**Background**

Many people need weak reading glasses only for menus, labels and phones, and leave ordinary ones at home because they are bulky. We want a pair of ready-made readers that packs very small, sold with its own pocket case. Opticians and gift shops will sell it from the counter trays they already have.

**Goals**

- One model for most adults: power +1.00 dioptre, optical centres 60 to 68 mm apart, clear view at least 38 x 20 mm per eye.
- Side arms that reach at least 125 mm, suit different ears and keep their setting. On heads 138 to 145 mm wide, each presses with no more than 1.5 N.
- The case opens with one thumb, at 6 N or less. Its lid rises unaided to at least 80 degrees and stays there.

**Constraints**

- 200,000 sets a year, at a factory cost of 5 dollars or less per set, case included.
- The closed case must drop into the tray's pockets, 90 x 45 x 20 mm.
- Case and glasses together: 40 g or less.
- Without lasting damage: 30 N on whatever the thumb presses, 5 N on the free edge of the open lid, 1 N outward at each arm's tip at full reach, and 1 N in all on the nose supports.
- Daily pocket use with sweat, keys and lint.
- ISO 12870 for the frame, including nickel release, and ISO 16034 for ready-made readers.
- The maker is a spectacle and small-metalware firm. It has machining, moulding, presswork, wire and tube forming, joining, plating and painting, and regular suppliers of castings, fasteners, springs, textiles, leather, glass and packaging.

## Design

**Getting 130 mm of glasses into a 90 mm pocket**

An adult front is about 130 mm wide, so a rigid one cannot go into a 90 mm tray pocket. The front has to fold at the nose, until one lens lies behind the other. I settle on a rim 46.7 x 26.5 mm outside, which leaves a clear view of 43.3 x 23.1 mm.

The side arms are harder. A single slide is the simple answer. My temple is 71.5 mm from hinge to tip when closed, and a stage needs about 14 mm of tail left in its tube to stay straight, which leaves 34 mm of travel. If I stretch the case to the full 90 mm, closed length and travel each gain 7 mm: 78.5 + 41 = 119.5 mm, short of 125. A second hinge halfway along would lay another 3 mm tube over each temple, 6 mm in all, where the 20 mm limit leaves me 3. So I use two sliding stages of 34 mm each, which reach 139.5 mm.

**Folding without collisions**

Folded, the two end pieces would land on each other. I lean the bridge pivot 2.4 degrees, which sets one above the other by 2 x 62 x sin 2.4° = 5.2 mm; each is 3.6 mm tall. A 2 degree rake gives the nose pads room. Each temple then lies on the other eye's rim, clear of the lens. The folded pair is about 14 mm thick, and the lined case is 17 - 2 x 1.1 = 14.8 mm high inside. The pair lies a little tilted, so I estimate only 0.4 mm to spare under the lid.

The bridge is a fork and a lug on one screw behind the front. Open, their end faces butt, and a head that spreads the temples presses them harder together. The temple hinges are forks too, with a 1.3 mm tab in a 1.35 mm slot. The screw draws the upper ear onto the tab, and so sets the friction.

One newton outward at a drawn-out tip puts 139.5 N mm on the hinge. The lug's shoulder bears about 2.3 mm from the pivot, so the tab is pulled with about 61 N. I estimate a peak near 155 MPa, close to what moulded 316 stainless will stand, so I carry the eye on a web.

Hinge parts, bridge halves and lock blocks are metal injection moulded in 316, then drilled, and tapped where a screw bites: they are tiny, forked and curved, and the volume pays for the moulds. All five screws are bought M1.4 spectacle screws, in three lengths.

**Tubes that stay where they are pulled**

The temple tube is 3 mm stainless 304 with a 0.2 mm wall; inside it run a 2.2 mm tube and a 1.4 mm rod. The rod is stressed most when drawn: 1 N x 48.5 mm over a section modulus of 0.27 mm³ is 180 MPa, easy for hard-drawn wire.

Each stage has upset collars with 0.05 mm of play in the bore. The mouth outside is swaged down until the foremost collar cannot pass. Two of the collars trap a split sleeve of 0.08 mm spring strip, which rubs in the bore. I estimate 2 to 3 N of drag.

**Rims and lenses**

The rims are 304 eye wire with a 90 degree vee. Bridge, end piece and lock block have matching seats that straddle the wire's ridged back and locate them for brazing. A lock screw closes the rim and seats metal to metal, so the lens does not take its pull.

The cost limit decides the lenses: moulded acrylic with a hard coat, not ground glass. One face is flat; the other has a radius of 490 mm, and 0.49 / 0.490 m = +1.00 dioptre.

The pad arms are 1 mm wire of 316 stainless. Half a newton on a pad, 14.4 mm from the brazed foot, gives 73 MPa, and the whole newton on one pad 147. At 0.8 mm that would be 286 MPa, past the 205 or so that this wire stands when softened by brazing. Pads and temple tips are silicone, pushed over upset beads.

**The case**

Two shells in 0.6 mm aluminium 5052-H32 weigh about 13 g. In steel of the same gauge they would weigh 38 g and take the set to 58. Cost also settles their shape: one drawn form, trimmed to 9 mm for the base and 8 mm for the lid, so both share a draw tool. The corner radius is 5 mm and the floor radius 4 mm, gentle for a draw this shallow. Felt liners cover the floors.

Each shell carries three curled knuckles on a 1.5 mm pin. The middle one runs out straight and stops the other shell's rear edge at 92 degrees, so no separate stop is needed. A torsion coil of 0.35 mm wire sits on the pin. Its rate is 200 000 x 0.35⁴ / (64 x 2.1 x 11.2) = 2.0 N mm per radian. Preloaded 45 degrees, that makes 1.6 N mm open and 4.8 shut; the legs bend a little too, which leaves about 1.5 and 4.6. The lid's weight asks for 0.07 N x 17.8 mm = 1.2.

**One strip for catch, spring and guide**

A sliding catch would need a guide and return springs. For cost I use one stamped leaf across the front wall, with a barb pressed in its tongue. It is 0.5 mm stainless 304 and bows between two rivets 58 mm apart. As a plain 4 mm strip its stiffness is 48EI/L³ = 2.0 N/mm, and the tongue adds a little. At rest its feet press on the wall with about 2.2 N.

The barb overlaps the keeper's lip by 0.65 mm and lets go at about 3.6 N. The button stops on the wall after 1.1 mm, at about 4.7 N. Beside the tongue the stress is then 6 x (2.35 x 23.75) / (4 x 0.5²) = 335 MPa. Annealed strip would take a set, so the leaf must be ordered quarter-hard, at about 515 MPa. Its ends are slotted and slide on the rivets' shoulders, so it bends without being stretched.

The button is blanked brass, chromed, and staked to the leaf. At each end of it an aluminium post, 4 mm across and as high as the button, is riveted to the base as a guard; the two stand 18 mm apart. The keeper is a folded strip of soft steel, chromed and clinched over the lid's rim by two dimples.

**Order of assembly**

The guard posts go through the base's wall from outside and are spun over inside. The leaf goes into the base and its rivets are spun over; then the button comes through the wall and is staked. The keeper goes on the lid. The knuckles are meshed with the coil between them, the pin slides in, and the base's end knuckle is crimped on it. The liners are glued in.

On the glasses, all brazing and lacquering comes before any plastic. Each lug is brazed into its tube before the stages enter, and each mouth is swaged once the collars have passed it. Lenses, lock screws and pads follow, then the bridge screw and the temples.

**Check against the brief**

- Tray pocket: met; 83 x 40.2 x 17 mm over button and hinge.
- Mass: met; 33 g.
- Power, optical centres, view: met by geometry; +1.00, 64 mm, 43.3 x 23.1 mm.
- Reach: met; 139.5 mm.
- Different ears: to be tested on wearers; the slides set any reach from 71.5 to 139.5 mm, but the tips are straight.
- Arms keep their setting: to be tested; it rests on the sleeves' drag and on screw friction, and both can wear.
- Pressure on heads: to be tested. The tips stand about 124 mm apart, and I estimate 0.5 to 1.2 N.
- Thumb force: to be tested with the guards, which take part of the thumb's push; the bare button needs 4.7 N at full stroke.
- Lid: met by calculation; 92 degrees, held by the spring.
- 30 N on the button: to be tested. Its ends bear on the wall at about 32 MPa if the thumb is centred and more if it is not, and the wall's flex is not worked out. The thumb meets the guards too, so they must bear the same 30 N.
- 5 N on the open lid: to be tested. It makes 174 N mm; over stops 15.1 mm wide together, as equal knuckles would give, that would be 192 MPa, about the sheet's yield. So the stops are 20.1 mm wide together, at the expense of the other knuckles: 174 x 6 / (20.1 x 0.6²) = 144 MPa if both touch at once, which the test must show.
- 1 N at the tips: to be tested; the hinge tab has little margin, and the rims are not worked out.
- 1 N on the nose: to be tested. Shared by both pads it makes 73 MPa in each arm, but the brazed feet are not worked out.
- Pocket use: not met while a key's end or a soft squeeze between the guards can open the case; the rest is to be tested. Nothing seals the rims, so lint gets in.
- ISO 12870 and 16034: to be tested. Pad arms of nickel silver would have only their lacquer to keep the nickel from the skin. Sweat and wear could bare them and set off an allergy, so they are made of 316 stainless wire, which releases far less nickel but is stiffer to adjust.
- Cost: not costed; all 46 pieces and their joining must be priced against the 5 dollars before release. The shared draw tool, the one-piece latch and the moulded lenses serve it.

Two more weak spots remain. The button stands 3.4 mm proud, and with no guard anything that presses on it with 3.6 N in a tight pocket would open the case. The guards are as high as the button itself, so a flat thing stops on them, but a key's end or soft flesh can still press between them; trials with thumbs, keys and tight pockets must settle the gap. No gap that admits a thumb keeps out a key's end, though, so the latch also needs a lock or a second movement that the same thumb can work; neither is in the model yet. And the corners at the root of the leaf's tongue will be stressed above 335 MPa, so the latch needs a life test.

The 18 mm between the guards is only a first setting. The case can't be released until the trials have settled it and a key's end no longer opens the latch.

design.py (build123d, millimetres) builds the pieces and their assembly, and ends with product, the parts list, where each made piece names the folder of its shop programs. Its other words: bodies: what moves as one, the first standing still; joins: how the copies of a body hold; joints: a tree, each at 0 in the pose drawn; after: joints that move first; holds_by: the pair that keeps a setting, or hand, or load; loose: taken away before the rest moves; stops: copies that meet at the end of a range; springs: their two ends; order: each copy with the way it comes from, and how far; show: about six seconds of the product at work; bends: pressed aside as the other moves; yearly: how many are made in a year; spec: the ratings, loads, sizes and flows of such a product; turn: leaves its place by turning.

FILE: design.py
"""Folding reading glasses in a push-button aluminium case."""
from functools import cache
from math import acos, atan2, degrees, hypot, pi, radians, sqrt, tan

from build123d import *


# Shells: one drawn shape, trimmed to two depths
LENGTH, WIDTH, BASE_DEPTH, LID_DEPTH = 83, 34, 9, 8
END_R, CORNER_R, FLOOR_R = 45, 5, 4
WALL = 0.6
LINER, LINER_TOP = 0.5, 4.2
PLAY = 0.1  # round punched parts

# Case hinge
LID_OPEN = 92
KNUCKLE_GAP, KNUCKLE_R, CURL = 0.3, 1.4, 300
KNUCKLE_X = [(-19.5, -11.5), (0, 11.5), (19.5, 27)]  # three on each shell, the middle one widest, as it is a stop; the lid's, turned over, fall between the base's
NOTCH_L, NOTCH_DEPTH = 56, 1.6
PIN_D, PIN_L, CRIMP = 1.5, 53, 0.04  # the base's end knuckle is crimped this much tight on the pin
STOP_TAIL = 1.6  # each shell's middle knuckle runs out straight and stops the other shell's rear edge
STOP_CURL = LID_OPEN + degrees(atan2(NOTCH_DEPTH, KNUCKLE_R - WALL) - acos(KNUCKLE_R / hypot(NOTCH_DEPTH, KNUCKLE_R - WALL)))
HINGE_Y = WIDTH / 2 - WALL + KNUCKLE_R

# Lid spring on the pin: 4.6 N mm shut and 1.5 open, against 1.2 N mm of the lid's weight
SPRING_D, SPRING_R, SPRING_TURNS, SPRING_PITCH, SPRING_PRELOAD = 0.35, 1.05, 11, 0.37, 45
SPRING_X, SPRING_ROOM, SPRING_LEG, SPRING_KNEE = KNUCKLE_X[0][1], 2.3, 3.5, 0.65  # two knuckles are shortened to give it room
SPRING_WRAP = 360 * SPRING_TURNS + 180 - LID_OPEN
SPRING_L = SPRING_PITCH * SPRING_WRAP / 360

# Latch: the barb overlaps the keeper's lip by 0.65 and frees it at 3.6 N, with 0.45 of the stroke to spare
LATCH_Z, RIVET_X, RIVET_D, RIVET_HOLE, RIVET_DOME = 6.7, 29, 1.2, 1.3, (2.1, 0.7)
LEAF_L, LEAF_W, LEAF_T, LEAF_CORNER = 63, 4, 0.5, 0.5
LEAF_BOW, LEAF_FLAT, LEAF_FOOT, LEAF_BEND_R, LEAF_PRELOAD = 1.4, 9, 15, 4, 3  # its feet press on the wall with 2.2 N
RIVET_PLAY = 0.2  # the rivets clamp the wall with their shoulders, on which the leaf's slotted ends slide and tilt
RIVET_SHOULDER, RIVET_HEAD, RIVET_SLOT = (1.7, LEAF_T + RIVET_PLAY), (2.8, 0.5), (2.5, 1.9)
TONGUE_ROOT, TONGUE_TIP, TONGUE_TOP = 10.5, 6, 6.2
BARB_L, BARB_W, BARB_H, BARB_Y = 4.8, 2.2, 1.2, 2.75
BUTTON_L, BUTTON_T, BUTTON_SIDE, BUTTON_PEAK, BUTTON_R, BUTTON_CORNER, STROKE = 16, 1, 1.9, 4.1, 20, 0.5, 1.1
NECK_L, BACK_RELIEF = 15, 0.2  # the neck runs in the slot, and the blade's ends stop on the wall
BUTTON_SLOT = (NECK_L + 2 * PLAY, BUTTON_T + 3 * PLAY)
BUTTON_TOP = BUTTON_PEAK - BUTTON_R * (hypot(1, 2 * (BUTTON_PEAK - BUTTON_SIDE) / BUTTON_L) - 1)  # its rounded peak, from the wall
GUARD_X, GUARD_D, GUARD_ROUND, GUARD_TAIL, GUARD_HEAD = 11, 4, 0.5, 1.1, (2, 0.4)  # a post at each end of the button, as high as the button; trials settle the gap
PEG_X, PEG_W, PEG_L, PEG_HEAD = 2.2, 1.6, 1.15, (2.2, 0.3, 1.6)
KEEPER_L, KEEPER_T, KEEPER_R, KEEPER_LEG = 15.6, 0.3, 0.15, 3.6
KEEPER_NOTCH = KEEPER_L + 3 * PLAY
KEEPER_INSIDE, LIP_RELIEF = 3, 0.4
LIP_L, LIP_SIDE, LIP_PEAK, LIP_R = 5.8, 0.3, 1, 5
DIMPLE_X, DIMPLE_Y, DIMPLE_D, DIMPLE_H = 6, 1.9, 0.8, 0.18

# Rim and lens of the right eye: x across from the bridge pivot, y up, z forward
RIM_LEG, RIM_WALL = 1.6, 0.8
RIM_W, GROOVE = RIM_LEG * sqrt(2), RIM_WALL * sqrt(2)  # across the wire, and from its back to the bottom of the vee
RIM_X, RIM_AHEAD, RIM_CORNER, LOCK_Y, RIM_GAP = -56.2, 1.95, 8.5, -11, 0.1
RIM_ARCS = [(3.6, 7, 70), (0, 69, 26), (0, 23, 15), (1, 7, 73), (0, 19, 24), (0, 17, 50), (0, 50, 12)]  # straight, radius, turn
BEVEL_LAND, GATE_LAND = 0.1, 0.4  # the lens's bevel fills the vee, 0.5 deep, when the lock is shut; its gate is cut to a flat
LENS_R, LENS_FRONT, LENS_BACK = 490, 0.9, 0.8  # plano-convex, +1.00 dioptre in acrylic; both faces lie below the rim
PUPIL = (-32, -10.5)  # optical centres 64 apart

# Frame: three forked joints and two rim locks, all with M1.4 x 0.3 spectacle screws
SCREW_D, SCREW_PITCH, SCREW_HOLE, HEAD_D, HEAD_H, HEAD_SUNK = 1.4, 0.3, 1.5, 2, 0.5, 0.3
TEMPLE_SCREW_L, BRIDGE_SCREW_L, LOCK_SCREW_L = 3.2, 3.6, 5
EYE_R, EYE_ROOM, JOINT_TOP, JOINT_BOTTOM = 1.5, 1.6, 1.6, -2
SLOT, TAB = 1.35, 1.3  # the screw closes the fork's upper ear onto the tab, and so sets the friction
PIVOT_LEAN, PIVOT_RAKE = 2.4, -2  # folded, the end pieces pass each other and the pads have room
BRIDGE_FRONT, BRIDGE_BLOCK, BRIDGE_REACH, BRIDGE_DROP, BRIDGE_ROOT, BRIDGE_T = 3, 2.4, 11.5, 3.5, 2.3, 1.8
HINGE_OUT, HINGE_BACK, SHOULDER, END_ROUND = 5.8, 6.1, 3, 0.6
LOCK_X, LOCK_R, LOCK_H = -1.4, 1.3, 1.4
SEAT = 0.6  # bridge, end piece and lock block straddle the rim's ridge this deep, which locates them for brazing
ARM_D, ARM_AT, ARM_SEAT, ARM_FOOT, ARM_LEGS, ARM_BEND, ARM_R = 1, (-19.5, -21), 0.35, 8, (9.4, 5.3), 38, 2
PAD_L, PAD_W, PAD_T, PAD_ROUND, PAD_DEEP = 8, 3.1, 2.2, 0.9, 5

# Temples, measured from the hinge screw
TEMPLE_OPEN = 90
TEMPLE_SHUT = (-0.57, -0.62)  # right and left: each tube lies on the other eye's rim, clear of its lens
TUBE_OFF, LUG_L, LUG_W, LUG_ROUND, WEB_SLOPE = 1.6, 4.5, 2.8, 1.1, 30
TUBE_D, TUBE_L, TUBE_WALL, MOUTH_L, SWAGE = 3, 52, 0.2, 1, 0.17
SPIGOT_D, SPIGOT_L = 2.45, 3
STAGE_D, STAGE_OUT, ROD_D, TRAVEL = 2.2, 0.5, 1.4, 34  # two sliding stages
SHOE_L, SHOE_T, SHOE_WRAP = 7, 0.08, 300  # greased split springs that rub with 2 to 3 N
COLLAR_L, COLLAR_PLAY = 0.4, 0.05  # on each stage, two collars trap the shoe and a third stops at the swaged mouth; all run in the bore
TIP_L, TIP_D, TIP_NECK, TIP_NOSE, TIP_DEEP = 14.5, 3.6, 2.8, 4, 10.5
GRIP = 0.2  # silicone tips and pads are this much tight on their wires
ROD_BEAD, ARM_BEAD = (2, 0.6), (1.4, 0.5)  # upset ends, across and high, that keep tips and pads on
TUBE_END = LUG_L + TUBE_L
STAGE_START, STAGE_END = LUG_L + SPIGOT_L, TUBE_END + STAGE_OUT
ROD_L = STAGE_END + TIP_DEEP - STAGE_START - STAGE_OUT
TAIL_L = TUBE_END - MOUTH_L - TRAVEL - STAGE_START
SHOE_END = COLLAR_L + SHOE_L

# The glasses rest on the lower temple, and lean with the lower rim on the hinge
LIE_AT, LIE_YAW, LIE_PITCH, LIE_ROLL, TEMPLE_AJAR = (29.2, 10.4, 9), 0.1, 0.2, 6, 5


def case_outline(inset=0):
    """Straight sides, bowed ends and round corners."""
    with BuildSketch() as plan:
        Rectangle(LENGTH, WIDTH - 2 * inset)
        for side in (-1, 1):
            with Locations((side * (LENGTH / 2 - END_R), 0)):
                Circle(END_R - inset, mode=Mode.INTERSECT)
        fillet([v for v in plan.vertices() if abs(v.Y) > 1], CORNER_R - inset)
    return plan.sketch


def tray(inset, top):
    """The solid that fills a shell, inset from its outer faces."""
    with BuildPart() as body:
        with BuildSketch(Plane.XY.offset(inset)):
            add(case_outline(inset))
        extrude(amount=top - inset)
        fillet(body.edges().group_by(Axis.Z)[0], FLOOR_R - inset)
    return body.part


def knuckle_section(turn, tail, crimp, curled):
    """A hinge tab seen along the pin, which lies at the origin; it stands upright until it is curled."""
    mid = KNUCKLE_R - WALL / 2
    with BuildSketch() as section:
        with BuildLine():
            Line((-mid, -NOTCH_DEPTH), (-mid, 0))
            if curled:
                curl = JernArc((-mid, 0), (0, 1), mid, -turn)
                if tail:
                    PolarLine(curl @ 1, tail, direction=curl % 1)
            else:
                Line((-mid, 0), (-mid, mid * radians(turn) + tail))
        trace(line_width=WALL)
        if crimp and curled:  # closed onto the pin
            with BuildLine():
                CenterArc((0, 0), (PIN_D - CRIMP + WALL) / 2, 180, -turn)
            trace(line_width=WALL)
    return section.sketch


def knuckles(beside_spring):
    """Where a shell's three knuckles begin and end."""
    return [(start + KNUCKLE_GAP / 2, end - KNUCKLE_GAP / 2 - SPRING_ROOM * (n == beside_spring)) for n, (start, end) in enumerate(KNUCKLE_X)]


BASE_KNUCKLES, LID_KNUCKLES = knuckles(0), knuckles(1)


def shell(depth, tabs, curled, crimped=False):
    """What base and lid share: the drawn tray and its three knuckles."""
    with BuildPart() as part:
        add(tray(0, depth))
        add(tray(WALL, depth), mode=Mode.SUBTRACT)
        with Locations((0, WIDTH / 2, depth)):
            Box(NOTCH_L, 4 * WALL, 2 * NOTCH_DEPTH, mode=Mode.SUBTRACT)
        for (start, end), form in zip(tabs, ((CURL, 0, False), (STOP_CURL, STOP_TAIL, False), (CURL, 0, crimped))):
            with BuildSketch(Plane((start, HINGE_Y, depth), (0, 1, 0), (1, 0, 0))):
                add(knuckle_section(*form, curled))
            extrude(amount=end - start)
    return part.part


def make_base(curled=True):
    with BuildPart() as base:
        add(shell(BASE_DEPTH, BASE_KNUCKLES, curled, crimped=True))
        with BuildSketch(Plane.XZ.offset(WIDTH / 2)):
            with Locations((0, LATCH_Z)):
                RectangleRounded(*BUTTON_SLOT, PLAY)
                with GridLocations(2 * RIVET_X, 0, 2, 1):
                    Circle(RIVET_HOLE / 2)
                with GridLocations(2 * GUARD_X, 0, 2, 1):
                    Circle(RIVET_HOLE / 2)
        extrude(amount=-WALL, mode=Mode.SUBTRACT)
    return base.part


def make_lid(curled=True):
    with BuildPart() as lid:
        add(shell(LID_DEPTH, LID_KNUCKLES, curled))
        with BuildSketch(Plane.XZ.offset(WIDTH / 2)):
            with Locations((0, LID_DEPTH)):
                Rectangle(KEEPER_NOTCH, 2 * (KEEPER_T + KEEPER_R))
            with Locations((0, LID_DEPTH - DIMPLE_Y)), GridLocations(2 * DIMPLE_X, 0, 2, 1):
                Circle(DIMPLE_D / 2)
        extrude(amount=-WALL, mode=Mode.SUBTRACT)
    return lid.part


def make_liner():
    with BuildPart() as liner:
        add(tray(WALL, LINER_TOP))
        add(tray(WALL + LINER, LINER_TOP), mode=Mode.SUBTRACT)
    return liner.part


def make_hinge_pin():
    with BuildPart() as pin:
        Cylinder(PIN_D / 2, PIN_L, rotation=(0, 90, 0))
    return pin.part


SPRING_REACH = KNUCKLE_R + SPRING_D / 2
SPRING_TIP = (-SPRING_L / 2 - SPRING_REACH * SPRING_PITCH / (2 * pi * SPRING_R), -SPRING_REACH, -SPRING_LEG)  # the legs run out along the coil's lead
TO_LID = Rot(-LID_OPEN, 0, 0) * Rot(0, 180, 0)  # about the pin, from the base's rear wall to the lid's


def make_lid_spring():
    """Each leg reaches through the hinge's notch and lies inside a rear wall; shutting the lid winds the coil tighter."""
    coil = Plane((-SPRING_L / 2, 0, 0), (0, 0, -1), (1, 0, 0)) * Edge.make_helix(SPRING_PITCH, SPRING_L, SPRING_R)
    with BuildPart() as spring:
        with BuildLine() as wire:
            leg = FilletPolyline(SPRING_TIP, (*SPRING_TIP[:2], -SPRING_R), coil @ 0, radius=SPRING_KNEE)
            add([coil, TO_LID * leg])
        with BuildSketch(Plane(SPRING_TIP)):
            Circle(SPRING_D / 2)
        sweep(path=wire.wire())
    return spring.part


def mirrored(corners):
    """A whole outline from the corners (x, y, radius) of its right half."""
    return [*corners, *[(-x, y, r) for x, y, r in corners[::-1] if x]]


def rounded(corners):
    """A polygon with a radius at each corner."""
    with BuildSketch() as outline:
        Polygon(*[corner[:2] for corner in corners], align=None)
        for x, y, r in corners:
            if r:
                fillet(outline.vertices().sort_by_distance((x, y, 0))[0], r)
    return outline.sketch


def leaf_corners(length=LEAF_L):
    return [(x, y, LEAF_CORNER) for x, y in ((length / 2, -LEAF_W / 2), (length / 2, LEAF_W / 2), (TONGUE_ROOT / 2, LEAF_W / 2), (TONGUE_TIP / 2, TONGUE_TOP))]


LEAF_LINE = [(LEAF_FLAT, 0), (LEAF_FOOT, LEAF_BOW), (LEAF_L / 2, LEAF_BOW - RIVET_PLAY)]


def make_latch_leaf():
    """x along the wall, y up, z toward the wall."""
    with BuildPart() as leaf:
        with BuildSketch(Plane.XZ):
            with BuildLine():
                half = [(x, z + LEAF_T / 2) for x, z in LEAF_LINE]
                FilletPolyline(*[(-x, z) for x, z in half[::-1]], *half, radius=LEAF_BEND_R + LEAF_T / 2)
            trace(line_width=LEAF_T)
        extrude(amount=TONGUE_TOP, both=True)
        with BuildSketch():
            add(rounded(mirrored(leaf_corners())))
            with GridLocations(2 * RIVET_X, 0, 2, 1):
                SlotOverall(*RIVET_SLOT, mode=Mode.SUBTRACT)
            with GridLocations(2 * PEG_X, 0, 2, 1):
                Rectangle(PEG_W + 2 * PLAY, BUTTON_T + 2 * PLAY, mode=Mode.SUBTRACT)
        extrude(amount=LEAF_BOW + LEAF_T, mode=Mode.INTERSECT)
        # barb: a hood, sheared along its lower edge
        for z, mode in ((LEAF_T, Mode.ADD), (0, Mode.SUBTRACT)):
            with Locations(Location((0, BARB_Y, z), (90, 0, 0))):
                Wedge(BARB_L, BARB_H, BARB_W, BARB_H, BARB_W, BARB_L - BARB_H, BARB_W, align=(Align.CENTER, Align.MIN, Align.MAX), mode=mode)
    return leaf.part


def button_corners(peg):
    """Bowed blade, neck and two pegs."""
    face = -LEAF_BOW - WALL
    return mirrored([(0, face - BUTTON_PEAK, BUTTON_R), (BUTTON_L / 2, face - BUTTON_SIDE, BUTTON_CORNER),
                     (BUTTON_L / 2, face - STROKE, 0), (NECK_L / 2, face - STROKE, 0), (NECK_L / 2, -BACK_RELIEF, 0),
                     (PEG_X + PEG_W / 2, 0, 0), (PEG_X + PEG_W / 2, peg, 0), (PEG_X - PEG_W / 2, peg, 0), (PEG_X - PEG_W / 2, 0, 0)])


def make_button(staked=True):
    """It goes through the wall from outside; the face y = 0 bears on the leaf."""
    with BuildPart() as button:
        extrude(rounded(button_corners(LEAF_T if staked else PEG_L)), BUTTON_T / 2, both=True)
        if staked:
            with Locations((0, LEAF_T)), GridLocations(2 * PEG_X, 0, 2, 1):
                Box(*PEG_HEAD, align=(Align.CENTER, Align.MIN, Align.CENTER))
    return button.part


def make_keeper(clinched=True):
    """A clip over the lid's rim, which lies at y = 0; z runs inward. Its middle is left standing as the lip."""
    mid, radius = KEEPER_T / 2, KEEPER_R + KEEPER_T / 2
    with BuildPart() as keeper:
        with BuildSketch(Plane.YZ):
            with BuildLine():
                FilletPolyline((-KEEPER_LEG, -mid), (-mid, -mid), (-mid, WALL + mid), (-KEEPER_INSIDE, WALL + mid), radius=radius)
            trace(line_width=KEEPER_T)
        extrude(amount=KEEPER_L / 2, both=True)
        with Locations((0, 0, WALL - KEEPER_R)):
            Box(LIP_L + 2 * LIP_RELIEF, 2 * KEEPER_INSIDE, WALL, align=(Align.CENTER, Align.CENTER, Align.MIN), mode=Mode.SUBTRACT)
        with BuildSketch(Plane.XZ):
            add(rounded(mirrored([(LIP_L / 2, WALL / 2, 0), (LIP_L / 2, WALL + LIP_SIDE, 0), (0, WALL + LIP_PEAK, LIP_R)])))
        extrude(amount=KEEPER_T)
        if clinched:
            for z, mode in ((0, Mode.ADD), (-KEEPER_T, Mode.SUBTRACT)):
                with Locations((0, -DIMPLE_Y, z + DIMPLE_H / 2)), GridLocations(2 * DIMPLE_X, 0, 2, 1):
                    Cylinder(DIMPLE_D / 2, DIMPLE_H, mode=mode)
    return keeper.part


def rivet_corners(tail):
    """Head, shoulder and shank, from inside the case to its outer face at z = 0."""
    under = -WALL - RIVET_SHOULDER[1]
    return [(0, under - RIVET_HEAD[1]), (RIVET_HEAD[0] / 2, under - RIVET_HEAD[1]), (RIVET_HEAD[0] / 2, under), (RIVET_SHOULDER[0] / 2, under),
            (RIVET_SHOULDER[0] / 2, -WALL), (RIVET_D / 2, -WALL), (RIVET_D / 2, tail), (0, tail)]


def make_rivet(tail=0):
    """Shoulder rivet; its tail is spun to a dome outside the wall."""
    with BuildPart() as rivet:
        with BuildSketch(Plane.XZ):
            Polygon(*rivet_corners(tail), align=None)
            if not tail:
                with BuildLine():
                    dome = TangentArc((0, RIVET_DOME[1]), (RIVET_DOME[0] / 2, 0), tangent=(1, 0))
                    Polyline(dome @ 1, (0, 0), dome @ 0)
                make_face()
        revolve(axis=Axis.Z)
    return rivet.part


def make_guard(spun=True):
    """A post outside the case, on the wall's face z = 0; its tail is spun over inside."""
    with BuildPart() as guard:
        Cylinder(GUARD_D / 2, BUTTON_TOP, align=(Align.CENTER, Align.CENTER, Align.MIN))
        fillet(guard.edges().sort_by(Axis.Z)[-1], GUARD_ROUND)
        Cylinder(RIVET_D / 2, WALL + GUARD_TAIL * (not spun), align=(Align.CENTER, Align.CENTER, Align.MAX))
        if spun:
            with Locations((0, 0, -WALL)):
                add(bead(GUARD_HEAD))
    return guard.part


@cache
def rim_path(inset=0):
    """The rim's ridge, clockwise from the lock: arcs, a straight bottom, a corner and a straight side."""
    with BuildLine() as path:
        start = Vector(RIM_X + inset, LOCK_Y)
        point, heading = start, Vector(0, 1)
        for straight, radius, turn in RIM_ARCS:
            if straight:
                point = PolarLine(point, straight, direction=heading) @ 1
            arc = JernArc(point, heading, radius - inset, -turn)
            point, heading = arc @ 1, arc % 1
        bottom = Line(point, (RIM_X + RIM_CORNER, point.Y))
        corner = JernArc(bottom @ 1, heading, RIM_CORNER - inset, -90)
        Line(corner @ 1, start)
    return path.wire()


def bevelled_eye(inset, depth):
    """A plate of the eye's shape, with a 90 degree bevel of that depth round its edge."""
    with BuildPart() as plate:
        extrude(Face(rim_path(inset)), depth + BEVEL_LAND / 2, both=True)
        chamfer(plate.faces().filter_by(Axis.Z).edges(), depth)
    return plate.part


def make_rim():
    with BuildPart() as rim:
        with BuildSketch(level(LOCK_Y)):
            with Locations(Location((RIM_X, 0), -45)):
                Rectangle(RIM_LEG, RIM_WALL, align=Align.MIN)
                Rectangle(RIM_WALL, RIM_LEG, align=Align.MIN)
        sweep(path=rim_path())
        with Locations((RIM_X, LOCK_Y - RIM_GAP / 2)):
            Box(2 * RIM_W, RIM_GAP, 2 * RIM_W, mode=Mode.SUBTRACT)
    return rim.part


def make_right_lens():
    with BuildPart() as lens:
        add(bevelled_eye(GROOVE + BEVEL_LAND / 2, RIM_W / 2))
        with Locations((*PUPIL, LENS_FRONT - LENS_R)):
            Sphere(LENS_R, rotation=(90, 0, 0), mode=Mode.INTERSECT)
        split(bisect_by=Plane.XY.offset(-LENS_BACK))
        split(bisect_by=Plane.YZ.offset(RIM_X + GROOVE + GATE_LAND / 2))
    return lens.part


def make_left_lens():
    return mirror(make_right_lens(), Plane.YZ)


def level(y):
    """A sketch plane square to a joint's screw: x across, z forward; it extrudes downward."""
    return Plane.XZ.offset(-y)


def screw_hole(x, z, thread_top):
    """A screw's way through a joint: free above thread_top, tapped below it."""
    with BuildPart() as hole:
        with Locations(level(thread_top).location * Pos(x, z)):
            Cylinder(SCREW_D / 2, LOCK_SCREW_L, align=(Align.CENTER, Align.CENTER, Align.MIN))
            Cylinder(SCREW_HOLE / 2, LOCK_SCREW_L, align=(Align.CENTER, Align.CENTER, Align.MAX))
    return hole.part


def lock_outline():
    """The boss round the lock screw, with its vee seat on the rim."""
    with BuildSketch() as outline:
        with Locations((LOCK_X, 0)):
            Circle(LOCK_R)
        Polygon((LOCK_X, -LOCK_R), (SEAT, -LOCK_R), (SEAT, -SEAT), (0, 0), (SEAT, SEAT), (SEAT, LOCK_R), (LOCK_X, LOCK_R), align=None)
    return outline.sketch

def make_right_end_piece(drilled=True):
    """From the rim, at the origin, round to the temple's fork; its root is the lock's upper half."""
    eye = Vector(-HINGE_OUT, -HINGE_BACK)
    with BuildPart() as end:
        with BuildSketch(level(JOINT_TOP)):
            with BuildLine():
                Line((LOCK_X, -LOCK_R), (LOCK_X, LOCK_R))
                back = TangentArc((LOCK_X, LOCK_R), eye - (SHOULDER, 0), tangent=(-1, 0))
                Line(back @ 1, eye + (EYE_R, 0))
                inside = TangentArc((LOCK_X, -LOCK_R), eye + (EYE_R - END_ROUND, EYE_R), tangent=(-1, 0))
                Line(inside @ 1, eye + (EYE_R, 0))
            make_face()
            with Locations(eye):
                Circle(EYE_R)
            add(lock_outline())
        extrude(amount=JOINT_TOP - JOINT_BOTTOM)
        fillet(end.edges().filter_by(GeomType.CIRCLE).group_by(SortBy.LENGTH)[-1], END_ROUND)
        with BuildSketch(level(JOINT_TOP)):  # the temple screw's head is sunk, so that the other end piece passes over it
            with Locations(eye):
                Circle((HEAD_D + PLAY) / 2)
        extrude(amount=HEAD_SUNK, mode=Mode.SUBTRACT)
        add(fork_slot(), mode=Mode.SUBTRACT)
        if drilled:
            add([screw_hole(eye.X, eye.Y, -SLOT / 2), screw_hole(LOCK_X, 0, JOINT_BOTTOM - PLAY)], mode=Mode.SUBTRACT)
    return end.part


def fork_slot(depth=2 * EYE_ROOM):
    """The end piece's slot, open to the rear."""
    with BuildPart() as slot:
        with Locations((-HINGE_OUT - EYE_ROOM, 0, -HINGE_BACK + EYE_ROOM)):
            Box(3 * EYE_ROOM, SLOT, depth, align=(Align.MIN, Align.CENTER, Align.MAX))
    return slot.part


def make_left_end_piece(drilled=True):
    return mirror(make_right_end_piece(drilled), Plane.YZ)


def make_lock_block(drilled=True):
    """The lock's tapped lower half. The screw seats it on the end piece, so the lens takes none of the screw's pull."""
    with BuildPart() as block:
        with BuildSketch(Plane.XZ):
            add(lock_outline())
            if drilled:
                with Locations((LOCK_X, 0)):
                    Circle(SCREW_D / 2, mode=Mode.SUBTRACT)
        extrude(amount=LOCK_H / 2, both=True)
    return block.part

FRONT = Rot(PIVOT_RAKE, 0, PIVOT_LEAN) * Pos(0, 0, RIM_AHEAD)  # the rims' plane, seen from the bridge pivot


def bridge_seat(side):
    """The room that a rim takes, seen from the pivot."""
    with BuildPart() as seat:
        add(bevelled_eye(0, SEAT))
        extrude(Face(rim_path(SEAT)), BRIDGE_FRONT, both=True)
    return FRONT * (seat.part if side < 0 else seat.part.mirror(Plane.YZ))


def bridge_half(side, layers):
    """On the pivot's axis y. The face x = 0 is the stop when open, z = 0 when folded. layers."""
    root = (FRONT * Pos(side * BRIDGE_REACH, -BRIDGE_DROP)).position  # only the knuckle leans: both roots meet their rims at one height
    with BuildPart() as half:
        with BuildSketch(level(JOINT_TOP)):
            Polygon((0, 0), (0, BRIDGE_FRONT), (root.X, BRIDGE_FRONT), (root.X, BRIDGE_FRONT - BRIDGE_T), (side * BRIDGE_BLOCK, 0), align=None)
            Circle(EYE_ROOM, mode=Mode.SUBTRACT)
        extrude(amount=2 * BRIDGE_DROP + JOINT_TOP)
        with BuildSketch():
            Polygon((0, JOINT_TOP), (side * BRIDGE_BLOCK, JOINT_TOP), (root.X, root.Y + BRIDGE_ROOT / 2),
                    (root.X, root.Y - BRIDGE_ROOT / 2), (side * BRIDGE_BLOCK, JOINT_BOTTOM), (0, JOINT_BOTTOM), align=None)
        extrude(amount=BRIDGE_FRONT, both=True, mode=Mode.INTERSECT)
        for top, bottom in layers:
            with BuildSketch(level(top)):
                Circle(EYE_R)
                Polygon((0, 0), (0, EYE_ROOM), (side * EYE_ROOM, EYE_ROOM), (side * EYE_ROOM, 0), align=None)
            extrude(amount=top - bottom)
        add(bridge_seat(side), mode=Mode.SUBTRACT)
    return half.part


def make_bridge_fork(drilled=True):
    with BuildPart() as fork:
        add(bridge_half(-1, [(JOINT_TOP, SLOT / 2), (-SLOT / 2, JOINT_BOTTOM)]))
        if drilled:
            add(screw_hole(0, 0, -SLOT / 2), mode=Mode.SUBTRACT)
    return fork.part


def make_bridge_lug(drilled=True):
    with BuildPart() as lug:
        add(bridge_half(1, [(TAB / 2, -TAB / 2)]))
        if drilled:
            add(screw_hole(0, 0, JOINT_BOTTOM), mode=Mode.SUBTRACT)
    return lug.part


def make_screw(length):
    with BuildPart() as screw:
        Cylinder(HEAD_D / 2, HEAD_H, align=(Align.CENTER, Align.CENTER, Align.MIN))
        fillet(screw.edges().sort_by(Axis.Z)[-1], HEAD_H / 2)
        with Locations((0, 0, HEAD_H)):
            Box(HEAD_D, SCREW_PITCH, HEAD_H, mode=Mode.SUBTRACT)
        Cylinder(SCREW_D / 2, length, align=(Align.CENTER, Align.CENTER, Align.MAX))
    return screw.part


def bead(size):
    """A wire's upset end, below the origin."""
    with BuildPart() as end:
        Cylinder(size[0] / 2, size[1], align=(Align.CENTER, Align.CENTER, Align.MAX))
    return end.part


def socket(wire_d, size, depth):
    """The hole in a tip or pad, tight all over on the wire and its bead."""
    with BuildPart() as hole:
        Cylinder((wire_d - GRIP) / 2, 2 * depth)
        with Locations((0, 0, depth)):
            add(bead((size[0] - GRIP, size[1])))
    return hole.part


ARM_IN, ARM_BACK = ARM_SEAT - ARM_D / sqrt(8), ARM_SEAT + ARM_D / sqrt(8)  # the foot lies on the rear flank of the rim's ridge
FOOT_R = RIM_ARCS[-2][1] - ARM_IN


def arm_path():
    """The brazed foot follows the rim; the arm leaves it along x, and turns up to the pad."""
    with BuildLine() as path:
        CenterArc((0, FOOT_R), FOOT_R, -90 - ARM_FOOT, ARM_FOOT)
        foot = PolarLine((0, 0), ARM_LEGS[0], 0)
        bend = JernArc(foot @ 1, foot % 1, ARM_R, ARM_BEND)
        PolarLine(bend @ 1, ARM_LEGS[1], ARM_BEND)
    return path.wire()


def make_pad_arm():
    path = arm_path()
    with BuildPart() as arm:
        with BuildSketch(Plane(path @ 0, z_dir=path % 0)):
            Circle(ARM_D / 2)
        sweep(path=path)
        with Locations(Plane(path @ 1, z_dir=path % 1)):
            add(bead(ARM_BEAD))
    return arm.part


def make_nose_pad():
    """Along z from its mouth."""
    with BuildPart() as pad:
        with BuildSketch(Plane.YZ):
            with Locations((0, PAD_L / 2)):
                SlotOverall(PAD_L, PAD_W, rotation=90)
        extrude(amount=PAD_T / 2, both=True)
        fillet(pad.faces().filter_by(Axis.X).edges(), PAD_ROUND)
        add(socket(ARM_D, ARM_BEAD, PAD_DEEP), mode=Mode.SUBTRACT)
    return pad.part


def make_temple_lug(drilled=True):
    """The eye lies at the origin; the end face meets the end piece when the temple is open."""
    with BuildPart() as lug:
        with BuildSketch(Plane.YZ):
            with Locations((0, -TUBE_OFF)):
                RectangleRounded(LUG_W, LUG_W, LUG_ROUND)
        extrude(amount=LUG_L)
        Cylinder(EYE_ROOM, LUG_W, rotation=(90, 0, 0), mode=Mode.SUBTRACT)
        with BuildSketch(Plane.XZ):
            Circle(EYE_R)
            web = PolarLocations(EYE_R, 1, 90 - WEB_SLOPE).locations[0].position  # a web carries the eye along the lug
            Polygon((0, -TUBE_OFF), (LUG_L, -TUBE_OFF), (LUG_L, web.Y - (LUG_L - web.X) * tan(radians(WEB_SLOPE))), (web.X, web.Y), (0, 0), align=None)
            if drilled:
                Circle(SCREW_HOLE / 2, mode=Mode.SUBTRACT)
        extrude(amount=TAB / 2, both=True)
        with BuildSketch(Plane.YZ.offset(LUG_L)):
            with Locations((0, -TUBE_OFF)):
                Circle(SPIGOT_D / 2)
        extrude(amount=SPIGOT_L)
    return lug.part


def swaged_tube(outside, length, swaged):
    """Along z, its mouth swaged down to a running fit on the stage inside."""
    r, neck = outside / 2, SWAGE * swaged
    with BuildPart() as tube:
        with BuildSketch(Plane.XZ):
            wall = [(r, 0), (r, length - MOUTH_L), (r - neck, length - MOUTH_L + SWAGE / 2), (r - neck, length)]
            Polygon(*wall, *[(x - TUBE_WALL, z) for x, z in wall[::-1]], align=None)
        revolve(axis=Axis.Z)
    return tube.part


def make_temple_tube(swaged=True):
    return swaged_tube(TUBE_D, TUBE_L, swaged)


def collars(d):
    """On the tail of a stage that is d across and starts at z = 0."""
    with BuildPart() as rings:
        with BuildSketch(*[Plane.XY.offset(z) for z in (0, SHOE_END, TAIL_L - COLLAR_L)]):
            Circle(d / 2 + TUBE_WALL - COLLAR_PLAY / 2)
            Circle(d / 2, mode=Mode.SUBTRACT)
        extrude(amount=COLLAR_L)
    return rings.part


def make_stage_tube(swaged=True):
    with BuildPart() as stage:
        add(swaged_tube(STAGE_D, STAGE_END - STAGE_START, swaged))
        if swaged:
            add(collars(STAGE_D))
    return stage.part


def make_temple_rod(upset=True):
    with BuildPart() as rod:
        Cylinder(ROD_D / 2, ROD_L, align=(Align.CENTER, Align.CENTER, Align.MIN))
        with Locations((0, 0, ROD_L)):
            add(bead(ROD_BEAD))
        if upset:
            add(collars(ROD_D))
    return rod.part


def shoe(tube_d):
    """A split spring sleeve, as it sits in the bore; it ends at z = 0."""
    with BuildPart() as sleeve:
        with BuildSketch(Plane.XZ):
            with Locations((tube_d / 2 - TUBE_WALL, 0)):
                Rectangle(SHOE_T, SHOE_L, align=Align.MAX)
        revolve(axis=Axis.Z, revolution_arc=SHOE_WRAP)
    return sleeve.part


def make_stage_shoe():
    return shoe(TUBE_D)


def make_rod_shoe():
    return shoe(STAGE_D)


def make_temple_tip():
    with BuildPart() as tip:
        with BuildSketch(Plane.XZ):
            with BuildLine():
                side = Polyline((0, TIP_L), (0, 0), (TIP_NECK / 2, 0), (TIP_D / 2, TIP_L - TIP_NOSE))
                nose = TangentArc(side @ 1, (TIP_D / 6, TIP_L), tangent=(0, 1))
                Line(nose @ 1, side @ 0)
            make_face()
        revolve(axis=Axis.Z)
        add(socket(ROD_D, ROD_BEAD, TIP_DEEP), mode=Mode.SUBTRACT)
    return tip.part


# Places in the case
HINGE = Pos(0, HINGE_Y, BASE_DEPTH)
LID = HINGE * TO_LID * Pos(0, -HINGE_Y, -LID_DEPTH)
SPRING = HINGE * Pos(SPRING_X, 0, 0)
LATCH = Pos(0, -WIDTH / 2 + WALL + LEAF_BOW, LATCH_Z)
LEAF = LATCH * Pos(0, LEAF_T, 0) * Rot(90, 0, 0)
KEEPER = LID * Pos(0, -WIDTH / 2, LID_DEPTH) * Rot(-90, 0, 180)

# Places on the glasses: the right half lies on top, the left is folded under it
RIGHT = Pos(LIE_AT) * Rot(0, 0, LIE_YAW) * Rot(0, LIE_PITCH, 0) * Rot(LIE_ROLL, 0, 0) * Pos(0, 0, RIM_AHEAD)
PIVOT = RIGHT * FRONT.inverse()
LEFT = PIVOT * Rot(0, 180, 0) * FRONT
RIMS = [RIGHT, LEFT * Rot(0, 180, 0)]
ENDS = [RIGHT * Pos(RIM_X, LOCK_Y - JOINT_BOTTOM), LEFT * Pos(-RIM_X, LOCK_Y - JOINT_BOTTOM)]
SIDES = [ENDS[0], ENDS[1] * Rot(0, 0, 180)]
EYES = [side * Pos(-HINGE_OUT, 0, -HINGE_BACK) for side in SIDES]
DRAWN = (TEMPLE_SHUT[0], TEMPLE_AJAR)
TEMPLES = [eye * Rot(0, angle, 0) for eye, angle in zip(EYES, DRAWN)]
TUBES = [temple * Pos(0, 0, -TUBE_OFF) * Rot(0, 90, 0) for temple in TEMPLES]
SCREW = Pos(0, JOINT_TOP, 0) * Rot(-90, 0, 0)
FOOT = rim_path().closest_points(ARM_AT)[0]
ARM = Plane(FOOT, -rim_path().tangent_at(FOOT), (0, 0, 1)).location
ARMS = [rim * ARM * Pos(0, ARM_IN, side * ARM_BACK) for rim, side in zip(RIMS, (-1, 1))]
PAD = Plane(arm_path() @ 1, (0, 0, 1), arm_path() % 1).location * Pos(0, 0, -PAD_DEEP) * Rot(0, 0, 90)

if __name__ == "__main__":
    liner, rivet, guard, rim, block = make_liner(), make_rivet(), make_guard(), make_rim(), make_lock_block()
    lock_screw, temple_screw = make_screw(LOCK_SCREW_L), make_screw(TEMPLE_SCREW_L)
    arm, pad, lug, tube, stage = make_pad_arm(), make_nose_pad(), make_temple_lug(), make_temple_tube(), make_stage_tube()
    rod, stage_shoe, rod_shoe, tip = make_temple_rod(), make_stage_shoe(), make_rod_shoe(), make_temple_tip()
    assembly = Compound(children=[
        Location() * make_base(),  # Base-1
        LID * make_lid(),  # Lid-1
        HINGE * make_hinge_pin(),  # Hinge pin-1
        SPRING * make_lid_spring(),  # Lid spring-1
        *[place * liner for place in (Location(), LID)],  # Liner
        LEAF * make_latch_leaf(),  # Latch leaf-1
        LATCH * make_button(),  # Button-1
        *[Location((x, -WIDTH / 2, LATCH_Z), (90, 0, 0)) * rivet for x in (-RIVET_X, RIVET_X)],  # Rivet
        *[Location((x, -WIDTH / 2, LATCH_Z), (90, 0, 0)) * guard for x in (-GUARD_X, GUARD_X)],  # Guard
        KEEPER * make_keeper(),  # Keeper-1
        *[place * rim for place in RIMS],  # Rim
        RIGHT * make_right_lens(),  # Right lens-1
        LEFT * make_left_lens(),  # Left lens-1
        PIVOT * make_bridge_fork(),  # Bridge fork-1
        PIVOT * Rot(0, 180, 0) * make_bridge_lug(),  # Bridge lug-1
        ENDS[0] * make_right_end_piece(),  # Right end piece-1
        ENDS[1] * make_left_end_piece(),  # Left end piece-1
        *[end * Pos(0, JOINT_BOTTOM - LOCK_H / 2) * Rot(0, 0, turn) * block for end, turn in zip(ENDS, (0, 180))],  # Lock block
        *[end * Pos(side * LOCK_X, 0, 0) * SCREW * lock_screw for end, side in zip(ENDS, (1, -1))],  # Lock screw
        *[end * Pos(-side * HINGE_OUT, -HEAD_SUNK, -HINGE_BACK) * SCREW * temple_screw for end, side in zip(ENDS, (1, -1))],  # Temple screw
        PIVOT * SCREW * make_screw(BRIDGE_SCREW_L),  # Bridge screw-1
        *[place * arm for place in ARMS],  # Pad arm
        *[place * PAD * pad for place in ARMS],  # Nose pad
        *[place * lug for place in TEMPLES],  # Temple lug
        *[place * Pos(0, 0, LUG_L) * tube for place in TUBES],  # Temple tube
        *[place * Pos(0, 0, STAGE_START) * stage for place in TUBES],  # Stage tube
        *[place * Pos(0, 0, STAGE_START + SHOE_END) * stage_shoe for place in TUBES],  # Stage shoe
        *[place * Pos(0, 0, STAGE_START + STAGE_OUT) * rod for place in TUBES],  # Temple rod
        *[place * Pos(0, 0, STAGE_START + STAGE_OUT + SHOE_END) * rod_shoe for place in TUBES],  # Rod shoe
        *[place * Pos(0, 0, STAGE_END) * tip for place in TUBES],  # Temple tip
    ])


def made(folder, material, finish, **more):
    return {"folder": folder, "material": material, "finish": finish, **more}


def at(place):
    return list(place.position)


def way(place, direction):
    return list((Location((0, 0, 0), place.orientation) * Pos(direction)).position)


GREY, DARK, BRIGHT = "#6b7478 anodised aluminium", "#2a2623 paint", "stainless steel"


def screw(length):
    return {"bought": f"spectacle screw M1.4 x {length} with thread-locking patch", "material": "stainless steel 304", "finish": BRIGHT, "grams": 0.05,
            "threads": [{"male": True, "d": SCREW_D, "pitch": SCREW_PITCH, "from": [0, 0, 0], "to": [0, 0, -length]}]}


def half(n, name, bridge):
    return [f"Rim-{n}", f"{name} lens-1", f"{name} end piece-1", bridge, *[f"{piece}-{n}" for piece in ("Lock block", "Lock screw", "Temple screw", "Pad arm", "Nose pad")]]


LIFT, UPRIGHT = 70, 80
HALVES = [(1, "Right", "Bridge fork-1"), (2, "Left", "Bridge lug-1")]
SWINGS = [[shut - drawn, TEMPLE_OPEN - drawn] for shut, drawn in zip(TEMPLE_SHUT, DRAWN)]
SPREAD = {"right temple": SWINGS[0][1], "left temple": SWINGS[1][1]}
product = {
    "name": "Folding reading glasses in a push-button case",
    "yearly": 200000,
    "pieces": {
        # the knuckles are curled before anodising; only the base's crimp is set on the pin
        "Base": made("base", "aluminium 5052-H32", GREY, set=True),
        "Lid": made("lid", "aluminium 5052-H32", GREY),
        "Hinge pin": made("hinge_pin", "stainless steel 304", BRIGHT),
        "Lid spring": made("lid_spring", "spring steel", "blackened steel", flexible=True),
        "Liner": made("liner", "felt", "#e3cba6 felt"),
        "Latch leaf": made("latch_leaf", "stainless steel 304", BRIGHT, flexible=True),
        "Button": made("button", "brass C260", "chrome", set=True),
        "Rivet": made("rivet", "aluminium 5052-H32", "aluminium", set=True),
        "Guard": made("guard", "aluminium 5052-H32", "aluminium", set=True),
        "Keeper": made("keeper", "steel DC01", "chrome", set=True),
        "Rim": made("rim", "stainless steel 304", DARK, flexible=True),
        "Right lens": made("right_lens", "acrylic", "clear"),
        "Left lens": made("left_lens", "acrylic", "clear"),
        "Bridge fork": made("bridge_fork", "stainless steel 316", DARK),
        "Bridge lug": made("bridge_lug", "stainless steel 316", DARK),
        "Right end piece": made("right_end_piece", "stainless steel 316", DARK),
        "Left end piece": made("left_end_piece", "stainless steel 316", DARK),
        "Lock block": made("lock_block", "stainless steel 316", DARK),
        "Lock screw": screw(LOCK_SCREW_L), "Temple screw": screw(TEMPLE_SCREW_L), "Bridge screw": screw(BRIDGE_SCREW_L),
        "Pad arm": made("pad_arm", "stainless steel 316", DARK),
        "Nose pad": made("nose_pad", "silicone", "#c49a55 clear plastic"),
        "Temple lug": made("temple_lug", "stainless steel 316", DARK),
        # rims, tubes and rods are hard-drawn
        "Temple tube": made("temple_tube", "stainless steel 304", "#8e8b87 stainless steel", set=True),
        "Stage tube": made("stage_tube", "stainless steel 304", BRIGHT, set=True),
        "Stage shoe": made("stage_shoe", "stainless spring steel 301", BRIGHT, flexible=True),
        "Temple rod": made("temple_rod", "stainless steel 304", BRIGHT, set=True),
        "Rod shoe": made("rod_shoe", "stainless spring steel 301", BRIGHT, flexible=True),
        "Temple tip": made("temple_tip", "silicone", "clear"),
    },
    "bodies": {
        "case": ["Base-1"],
        "latch": ["Latch leaf-1", "Button-1"],  # only the leaf's middle moves: it bows between its rivets, and returns the button
        "lid": ["Lid-1", "Liner-2", "Keeper-1"],
        "right half": [*half(*HALVES[0]), "Bridge screw-1"],
        "left half": half(*HALVES[1]),
        **{f"{name} {body}".lower(): [f"{piece}-{n}" for piece in pieces] for n, name, _ in HALVES for body, pieces in (
            ("temple", ["Temple lug", "Temple tube"]), ("stage", ["Stage tube", "Stage shoe"]), ("rod", ["Temple rod", "Rod shoe", "Temple tip"]))},
    },
    "joins": [
        ["Hinge pin-1", "Base-1", "crimp"], ["Liner-1", "Base-1", "glue"], ["Liner-2", "Lid-1", "glue"],
        ["Button-1", "Latch leaf-1", "stake"], ["Rivet-1", "Base-1", "stake"], ["Rivet-2", "Base-1", "stake"],
        ["Guard-1", "Base-1", "stake"], ["Guard-2", "Base-1", "stake"],
        ["Keeper-1", "Lid-1", "stake"],  # clinched by two dimples
        *[join for n, name, bridge in HALVES for join in (
            # frame and temple lugs are silver-brazed by induction, and each lock screw clamps its rim round the lens
            *[[piece, f"Rim-{n}", "solder"] for piece in (bridge, f"{name} end piece-1", f"Lock block-{n}", f"Pad arm-{n}")],
            [f"Nose pad-{n}", f"Pad arm-{n}", "press"],
            [f"Temple lug-{n}", f"Temple tube-{n}", "solder"], [f"Temple tip-{n}", f"Temple rod-{n}", "press"],
            # each shoe is shut in between two upset collars
            [f"Stage tube-{n}", f"Stage shoe-{n}", "stake"], [f"Temple rod-{n}", f"Rod shoe-{n}", "stake"])],
    ],
    "joints": [
        {"name": "lid", "type": "hinge", "on": "case", "moves": "lid", "at": at(HINGE), "axis": [1, 0, 0], "range": [0, LID_OPEN],
         "after": {"button": STROKE}, "holds_by": ["Latch leaf-1", "Keeper-1"]},  # its spring holds it open on its stop; shut, the barb holds the keeper
        {"name": "button", "type": "slide", "on": "case", "moves": "latch", "at": at(LATCH), "axis": [0, 1, 0], "range": [0, STROKE]},
        {"name": "take", "type": "turn-slide", "on": "case", "moves": "right half", "at": at(PIVOT), "axis": [0, 0, 1], "about": [1, 0, 0],
         "range": {"slide": [0, LIFT], "turn": [0, UPRIGHT]}, "after": {"take.slide": LIFT}, "loose": True},
        {"name": "bridge", "type": "hinge", "on": "right half", "moves": "left half", "at": at(PIVOT), "axis": way(PIVOT, (0, -1, 0)), "range": [0, 180],
         "after": {"take.slide": LIFT, "take.turn": UPRIGHT, **SPREAD}, "holds_by": ["Bridge fork-1", "Bridge lug-1"]},
        *[joint for (n, name, _), temple, swing in zip(HALVES, TEMPLES, SWINGS) for side in [name.lower()] for joint in (
            {"name": f"{side} temple", "type": "hinge", "on": f"{side} half", "moves": f"{side} temple", "at": at(temple), "axis": way(temple, (0, 1, 0)),
             "range": swing, "after": {"take.slide": LIFT}, "holds_by": [f"{name} end piece-1", f"Temple lug-{n}"]},
            {"name": f"{side} stage", "type": "slide", "on": f"{side} temple", "moves": f"{side} stage", "at": at(temple), "axis": way(temple, (1, 0, 0)),
             "range": [0, TRAVEL], "after": {"take.slide": LIFT}, "holds_by": [f"Stage shoe-{n}", f"Temple tube-{n}"]},
            {"name": f"{side} rod", "type": "slide", "on": f"{side} stage", "moves": f"{side} rod", "at": at(temple), "axis": way(temple, (1, 0, 0)),
             "range": [0, TRAVEL], "after": {"take.slide": LIFT}, "holds_by": [f"Rod shoe-{n}", f"Stage tube-{n}"]})],
    ],
    "springs": [{"copy": "Lid spring-1", "from": ["case", at(SPRING * Pos(SPRING_TIP))], "to": ["lid", at(SPRING * TO_LID * Pos(SPRING_TIP))]}],
    "bends": [["Latch leaf-1", "Rivet-1"], ["Latch leaf-1", "Rivet-2"]],

    "stops": [
        {"joint": "button", "at": 0, "between": ["Latch leaf-1", "Base-1"]}, {"joint": "button", "at": STROKE, "between": ["Button-1", "Base-1"]},
        {"joint": "lid", "at": 0, "between": ["Lid-1", "Base-1"]}, {"joint": "lid", "at": LID_OPEN, "between": ["Lid-1", "Base-1"]},
        *[{"joint": "bridge", "at": end, "between": ["Bridge fork-1", "Bridge lug-1"]} for end in (0, 180)],
        *[stop for (n, name, _), swing in zip(HALVES, SWINGS) for side in [name.lower()] for stop in (
            # with the bridge open a temple folds further, onto its own rim
            {"joint": f"{side} temple", "at": swing[0], "between": [f"Temple tube-{n}", f"Rim-{3 - n}"]},
            {"joint": f"{side} temple", "at": swing[1], "between": [f"Temple lug-{n}", f"{name} end piece-1"]},
            {"joint": f"{side} stage", "at": 0, "between": [f"Stage tube-{n}", f"Temple lug-{n}"]},
            {"joint": f"{side} stage", "at": TRAVEL, "between": [f"Stage tube-{n}", f"Temple tube-{n}"]},
            {"joint": f"{side} rod", "at": 0, "between": [f"Temple tip-{n}", f"Stage tube-{n}"]},
            {"joint": f"{side} rod", "at": TRAVEL, "between": [f"Temple rod-{n}", f"Stage tube-{n}"]})],
    ],
    "order": [
        {"put": ["Base-1"]},
        {"put": ["Guard-1", "Guard-2"], "from": [0, -1, 0], "travel": 8},
        {"put": ["Latch leaf-1"], "from": [0, 0, 1], "travel": 10},
        {"put": ["Rivet-1", "Rivet-2"], "path": [[0, 5, 0], [0, 0, 10]]},
        {"put": ["Button-1"], "from": [0, -1, 0], "travel": 8},
        {"group": "lid", "steps": [{"put": ["Lid-1"]}, {"put": ["Keeper-1"], "from": way(LID, (0, 0, 1)), "travel": 8}]},
        {"put": ["@lid"], "from": [0, 1, 1], "travel": 15},
        {"put": ["Lid spring-1"], "from": [0, -1, 1], "travel": 15},
        {"put": ["Hinge pin-1"], "from": [-1, 0, 0], "travel": 75},
        {"put": ["Liner-1"], "path": [[0, 0, 1.5], [0, 3, 0], [0, 0, 50]]},
        {"put": ["Liner-2"], "from": way(LID, (0, 0, 1)), "travel": 15},

        *[step for (n, name, bridge), place, temple, side in zip(HALVES, (RIGHT, LEFT), TEMPLES, (1, -1)) for step in (
            # each lock is brazed on shut, on a jig screw and with stop-off in its seam, so its halves stay in line
            {"group": f"{name} lock", "steps": [{"put": [f"{name} end piece-1"]}, {"put": [f"Lock block-{n}"], "from": way(place, (0, -1, 0)), "travel": 5}]},
            {"group": f"{name} half", "steps": [
                {"put": [f"Rim-{n}"]},
                {"put": [f"@{name} lock"], "from": way(place, (-side, 0, 0)), "travel": 10},
                {"put": [bridge], "from": way(place, (side, 0, 0)), "travel": 10},
                {"put": [f"Pad arm-{n}"], "from": way(place, (side, -1, 0)), "travel": 10},
                {"put": [f"{name} lens-1"], "from": way(place, (0, 0, 1)), "travel": 10},
                {"put": [f"Lock screw-{n}"], "from": way(place, (0, 1, 0)), "travel": 15},
                {"put": [f"Nose pad-{n}"], "from": way(ARMS[n - 1] * PAD, (0, 0, 1)), "travel": 8}]},
            {"group": f"{name} rod", "steps": [{"put": [f"Rod shoe-{n}"]}, {"put": [f"Temple rod-{n}"], "from": way(temple, (1, 0, 0)), "travel": 10}]},
            {"group": f"{name} stage", "steps": [{"put": [f"Stage shoe-{n}"]}, {"put": [f"Stage tube-{n}"], "from": way(temple, (1, 0, 0)), "travel": 10}]},
            {"group": f"{name} tube", "steps": [{"put": [f"Temple tube-{n}"]}, {"put": [f"Temple lug-{n}"], "from": way(temple, (-1, 0, 0)), "travel": 10}]},
            # the lug is brazed before the stages go in; each mouth is swaged once the collars have passed it
            {"group": f"{name} temple", "steps": [
                {"put": [f"@{name} rod"]},
                {"put": [f"@{name} stage"], "from": way(temple, (-1, 0, 0)), "travel": 55},
                {"put": [f"@{name} tube"], "from": way(temple, (-1, 0, 0)), "travel": 55},
                {"put": [f"Temple tip-{n}"], "from": way(temple, (1, 0, 0)), "travel": 15}]})],
        {"group": "glasses", "steps": [
            {"put": ["@Right half"]},
            {"put": ["@Left half"], "from": way(PIVOT, (0, 0, -1)), "travel": 20},
            {"put": ["Bridge screw-1"], "from": way(PIVOT, (0, 1, 0)), "travel": 10},
            *[step for (n, name, _), place in zip(HALVES, (RIGHT, LEFT)) for step in (
                {"put": [f"@{name} temple"], "from": way(place, (0, 0, -1)), "travel": 15},
                {"put": [f"Temple screw-{n}"], "from": way(place, (0, 1, 0)), "travel": 15})]]},
        {"put": ["@glasses"], "from": [0, 0, 1], "travel": 60},
    ],
    "spec": {"size": [LENGTH, 47, 44], "grams": 33, "loads": [
        *[{"on": copy, "newtons": 30, "way": [0, 1, 0]} for copy in ("Button-1", "Guard-1", "Guard-2")], {"joint": "lid", "newtons": 5},
        {"joint": "bridge", "newtons": 2}, *[{"joint": f"{side} temple", "newtons": 1} for side in ("right", "left")]]},
    "show": [
        {"move": {"left temple": SWINGS[1][0], "lid": LID_OPEN - 10}, "seconds": 0.8},
        {"move": {"button": STROKE}, "seconds": 0.1},
        {"move": {"lid": LID_OPEN}, "seconds": 0.2},
        {"move": {"button": 0}, "seconds": 0.3},
        {"move": {"button": STROKE}, "seconds": 0.3},
        {"move": {"lid": LID_OPEN - 10}, "seconds": 0.1},
        {"move": {"lid": 0, "button": 0}, "seconds": 0.4},
        {"move": {"take.slide": LIFT}, "seconds": 0.6},
        {"move": {"take.turn": UPRIGHT}, "seconds": 0.5},
        {"move": SPREAD, "seconds": 0.7},
        {"move": {"bridge": 180}, "seconds": 1},
        {"move": {f"{side} {part}": TRAVEL for side in ("right", "left") for part in ("stage", "rod")}, "seconds": 1},
    ],
}
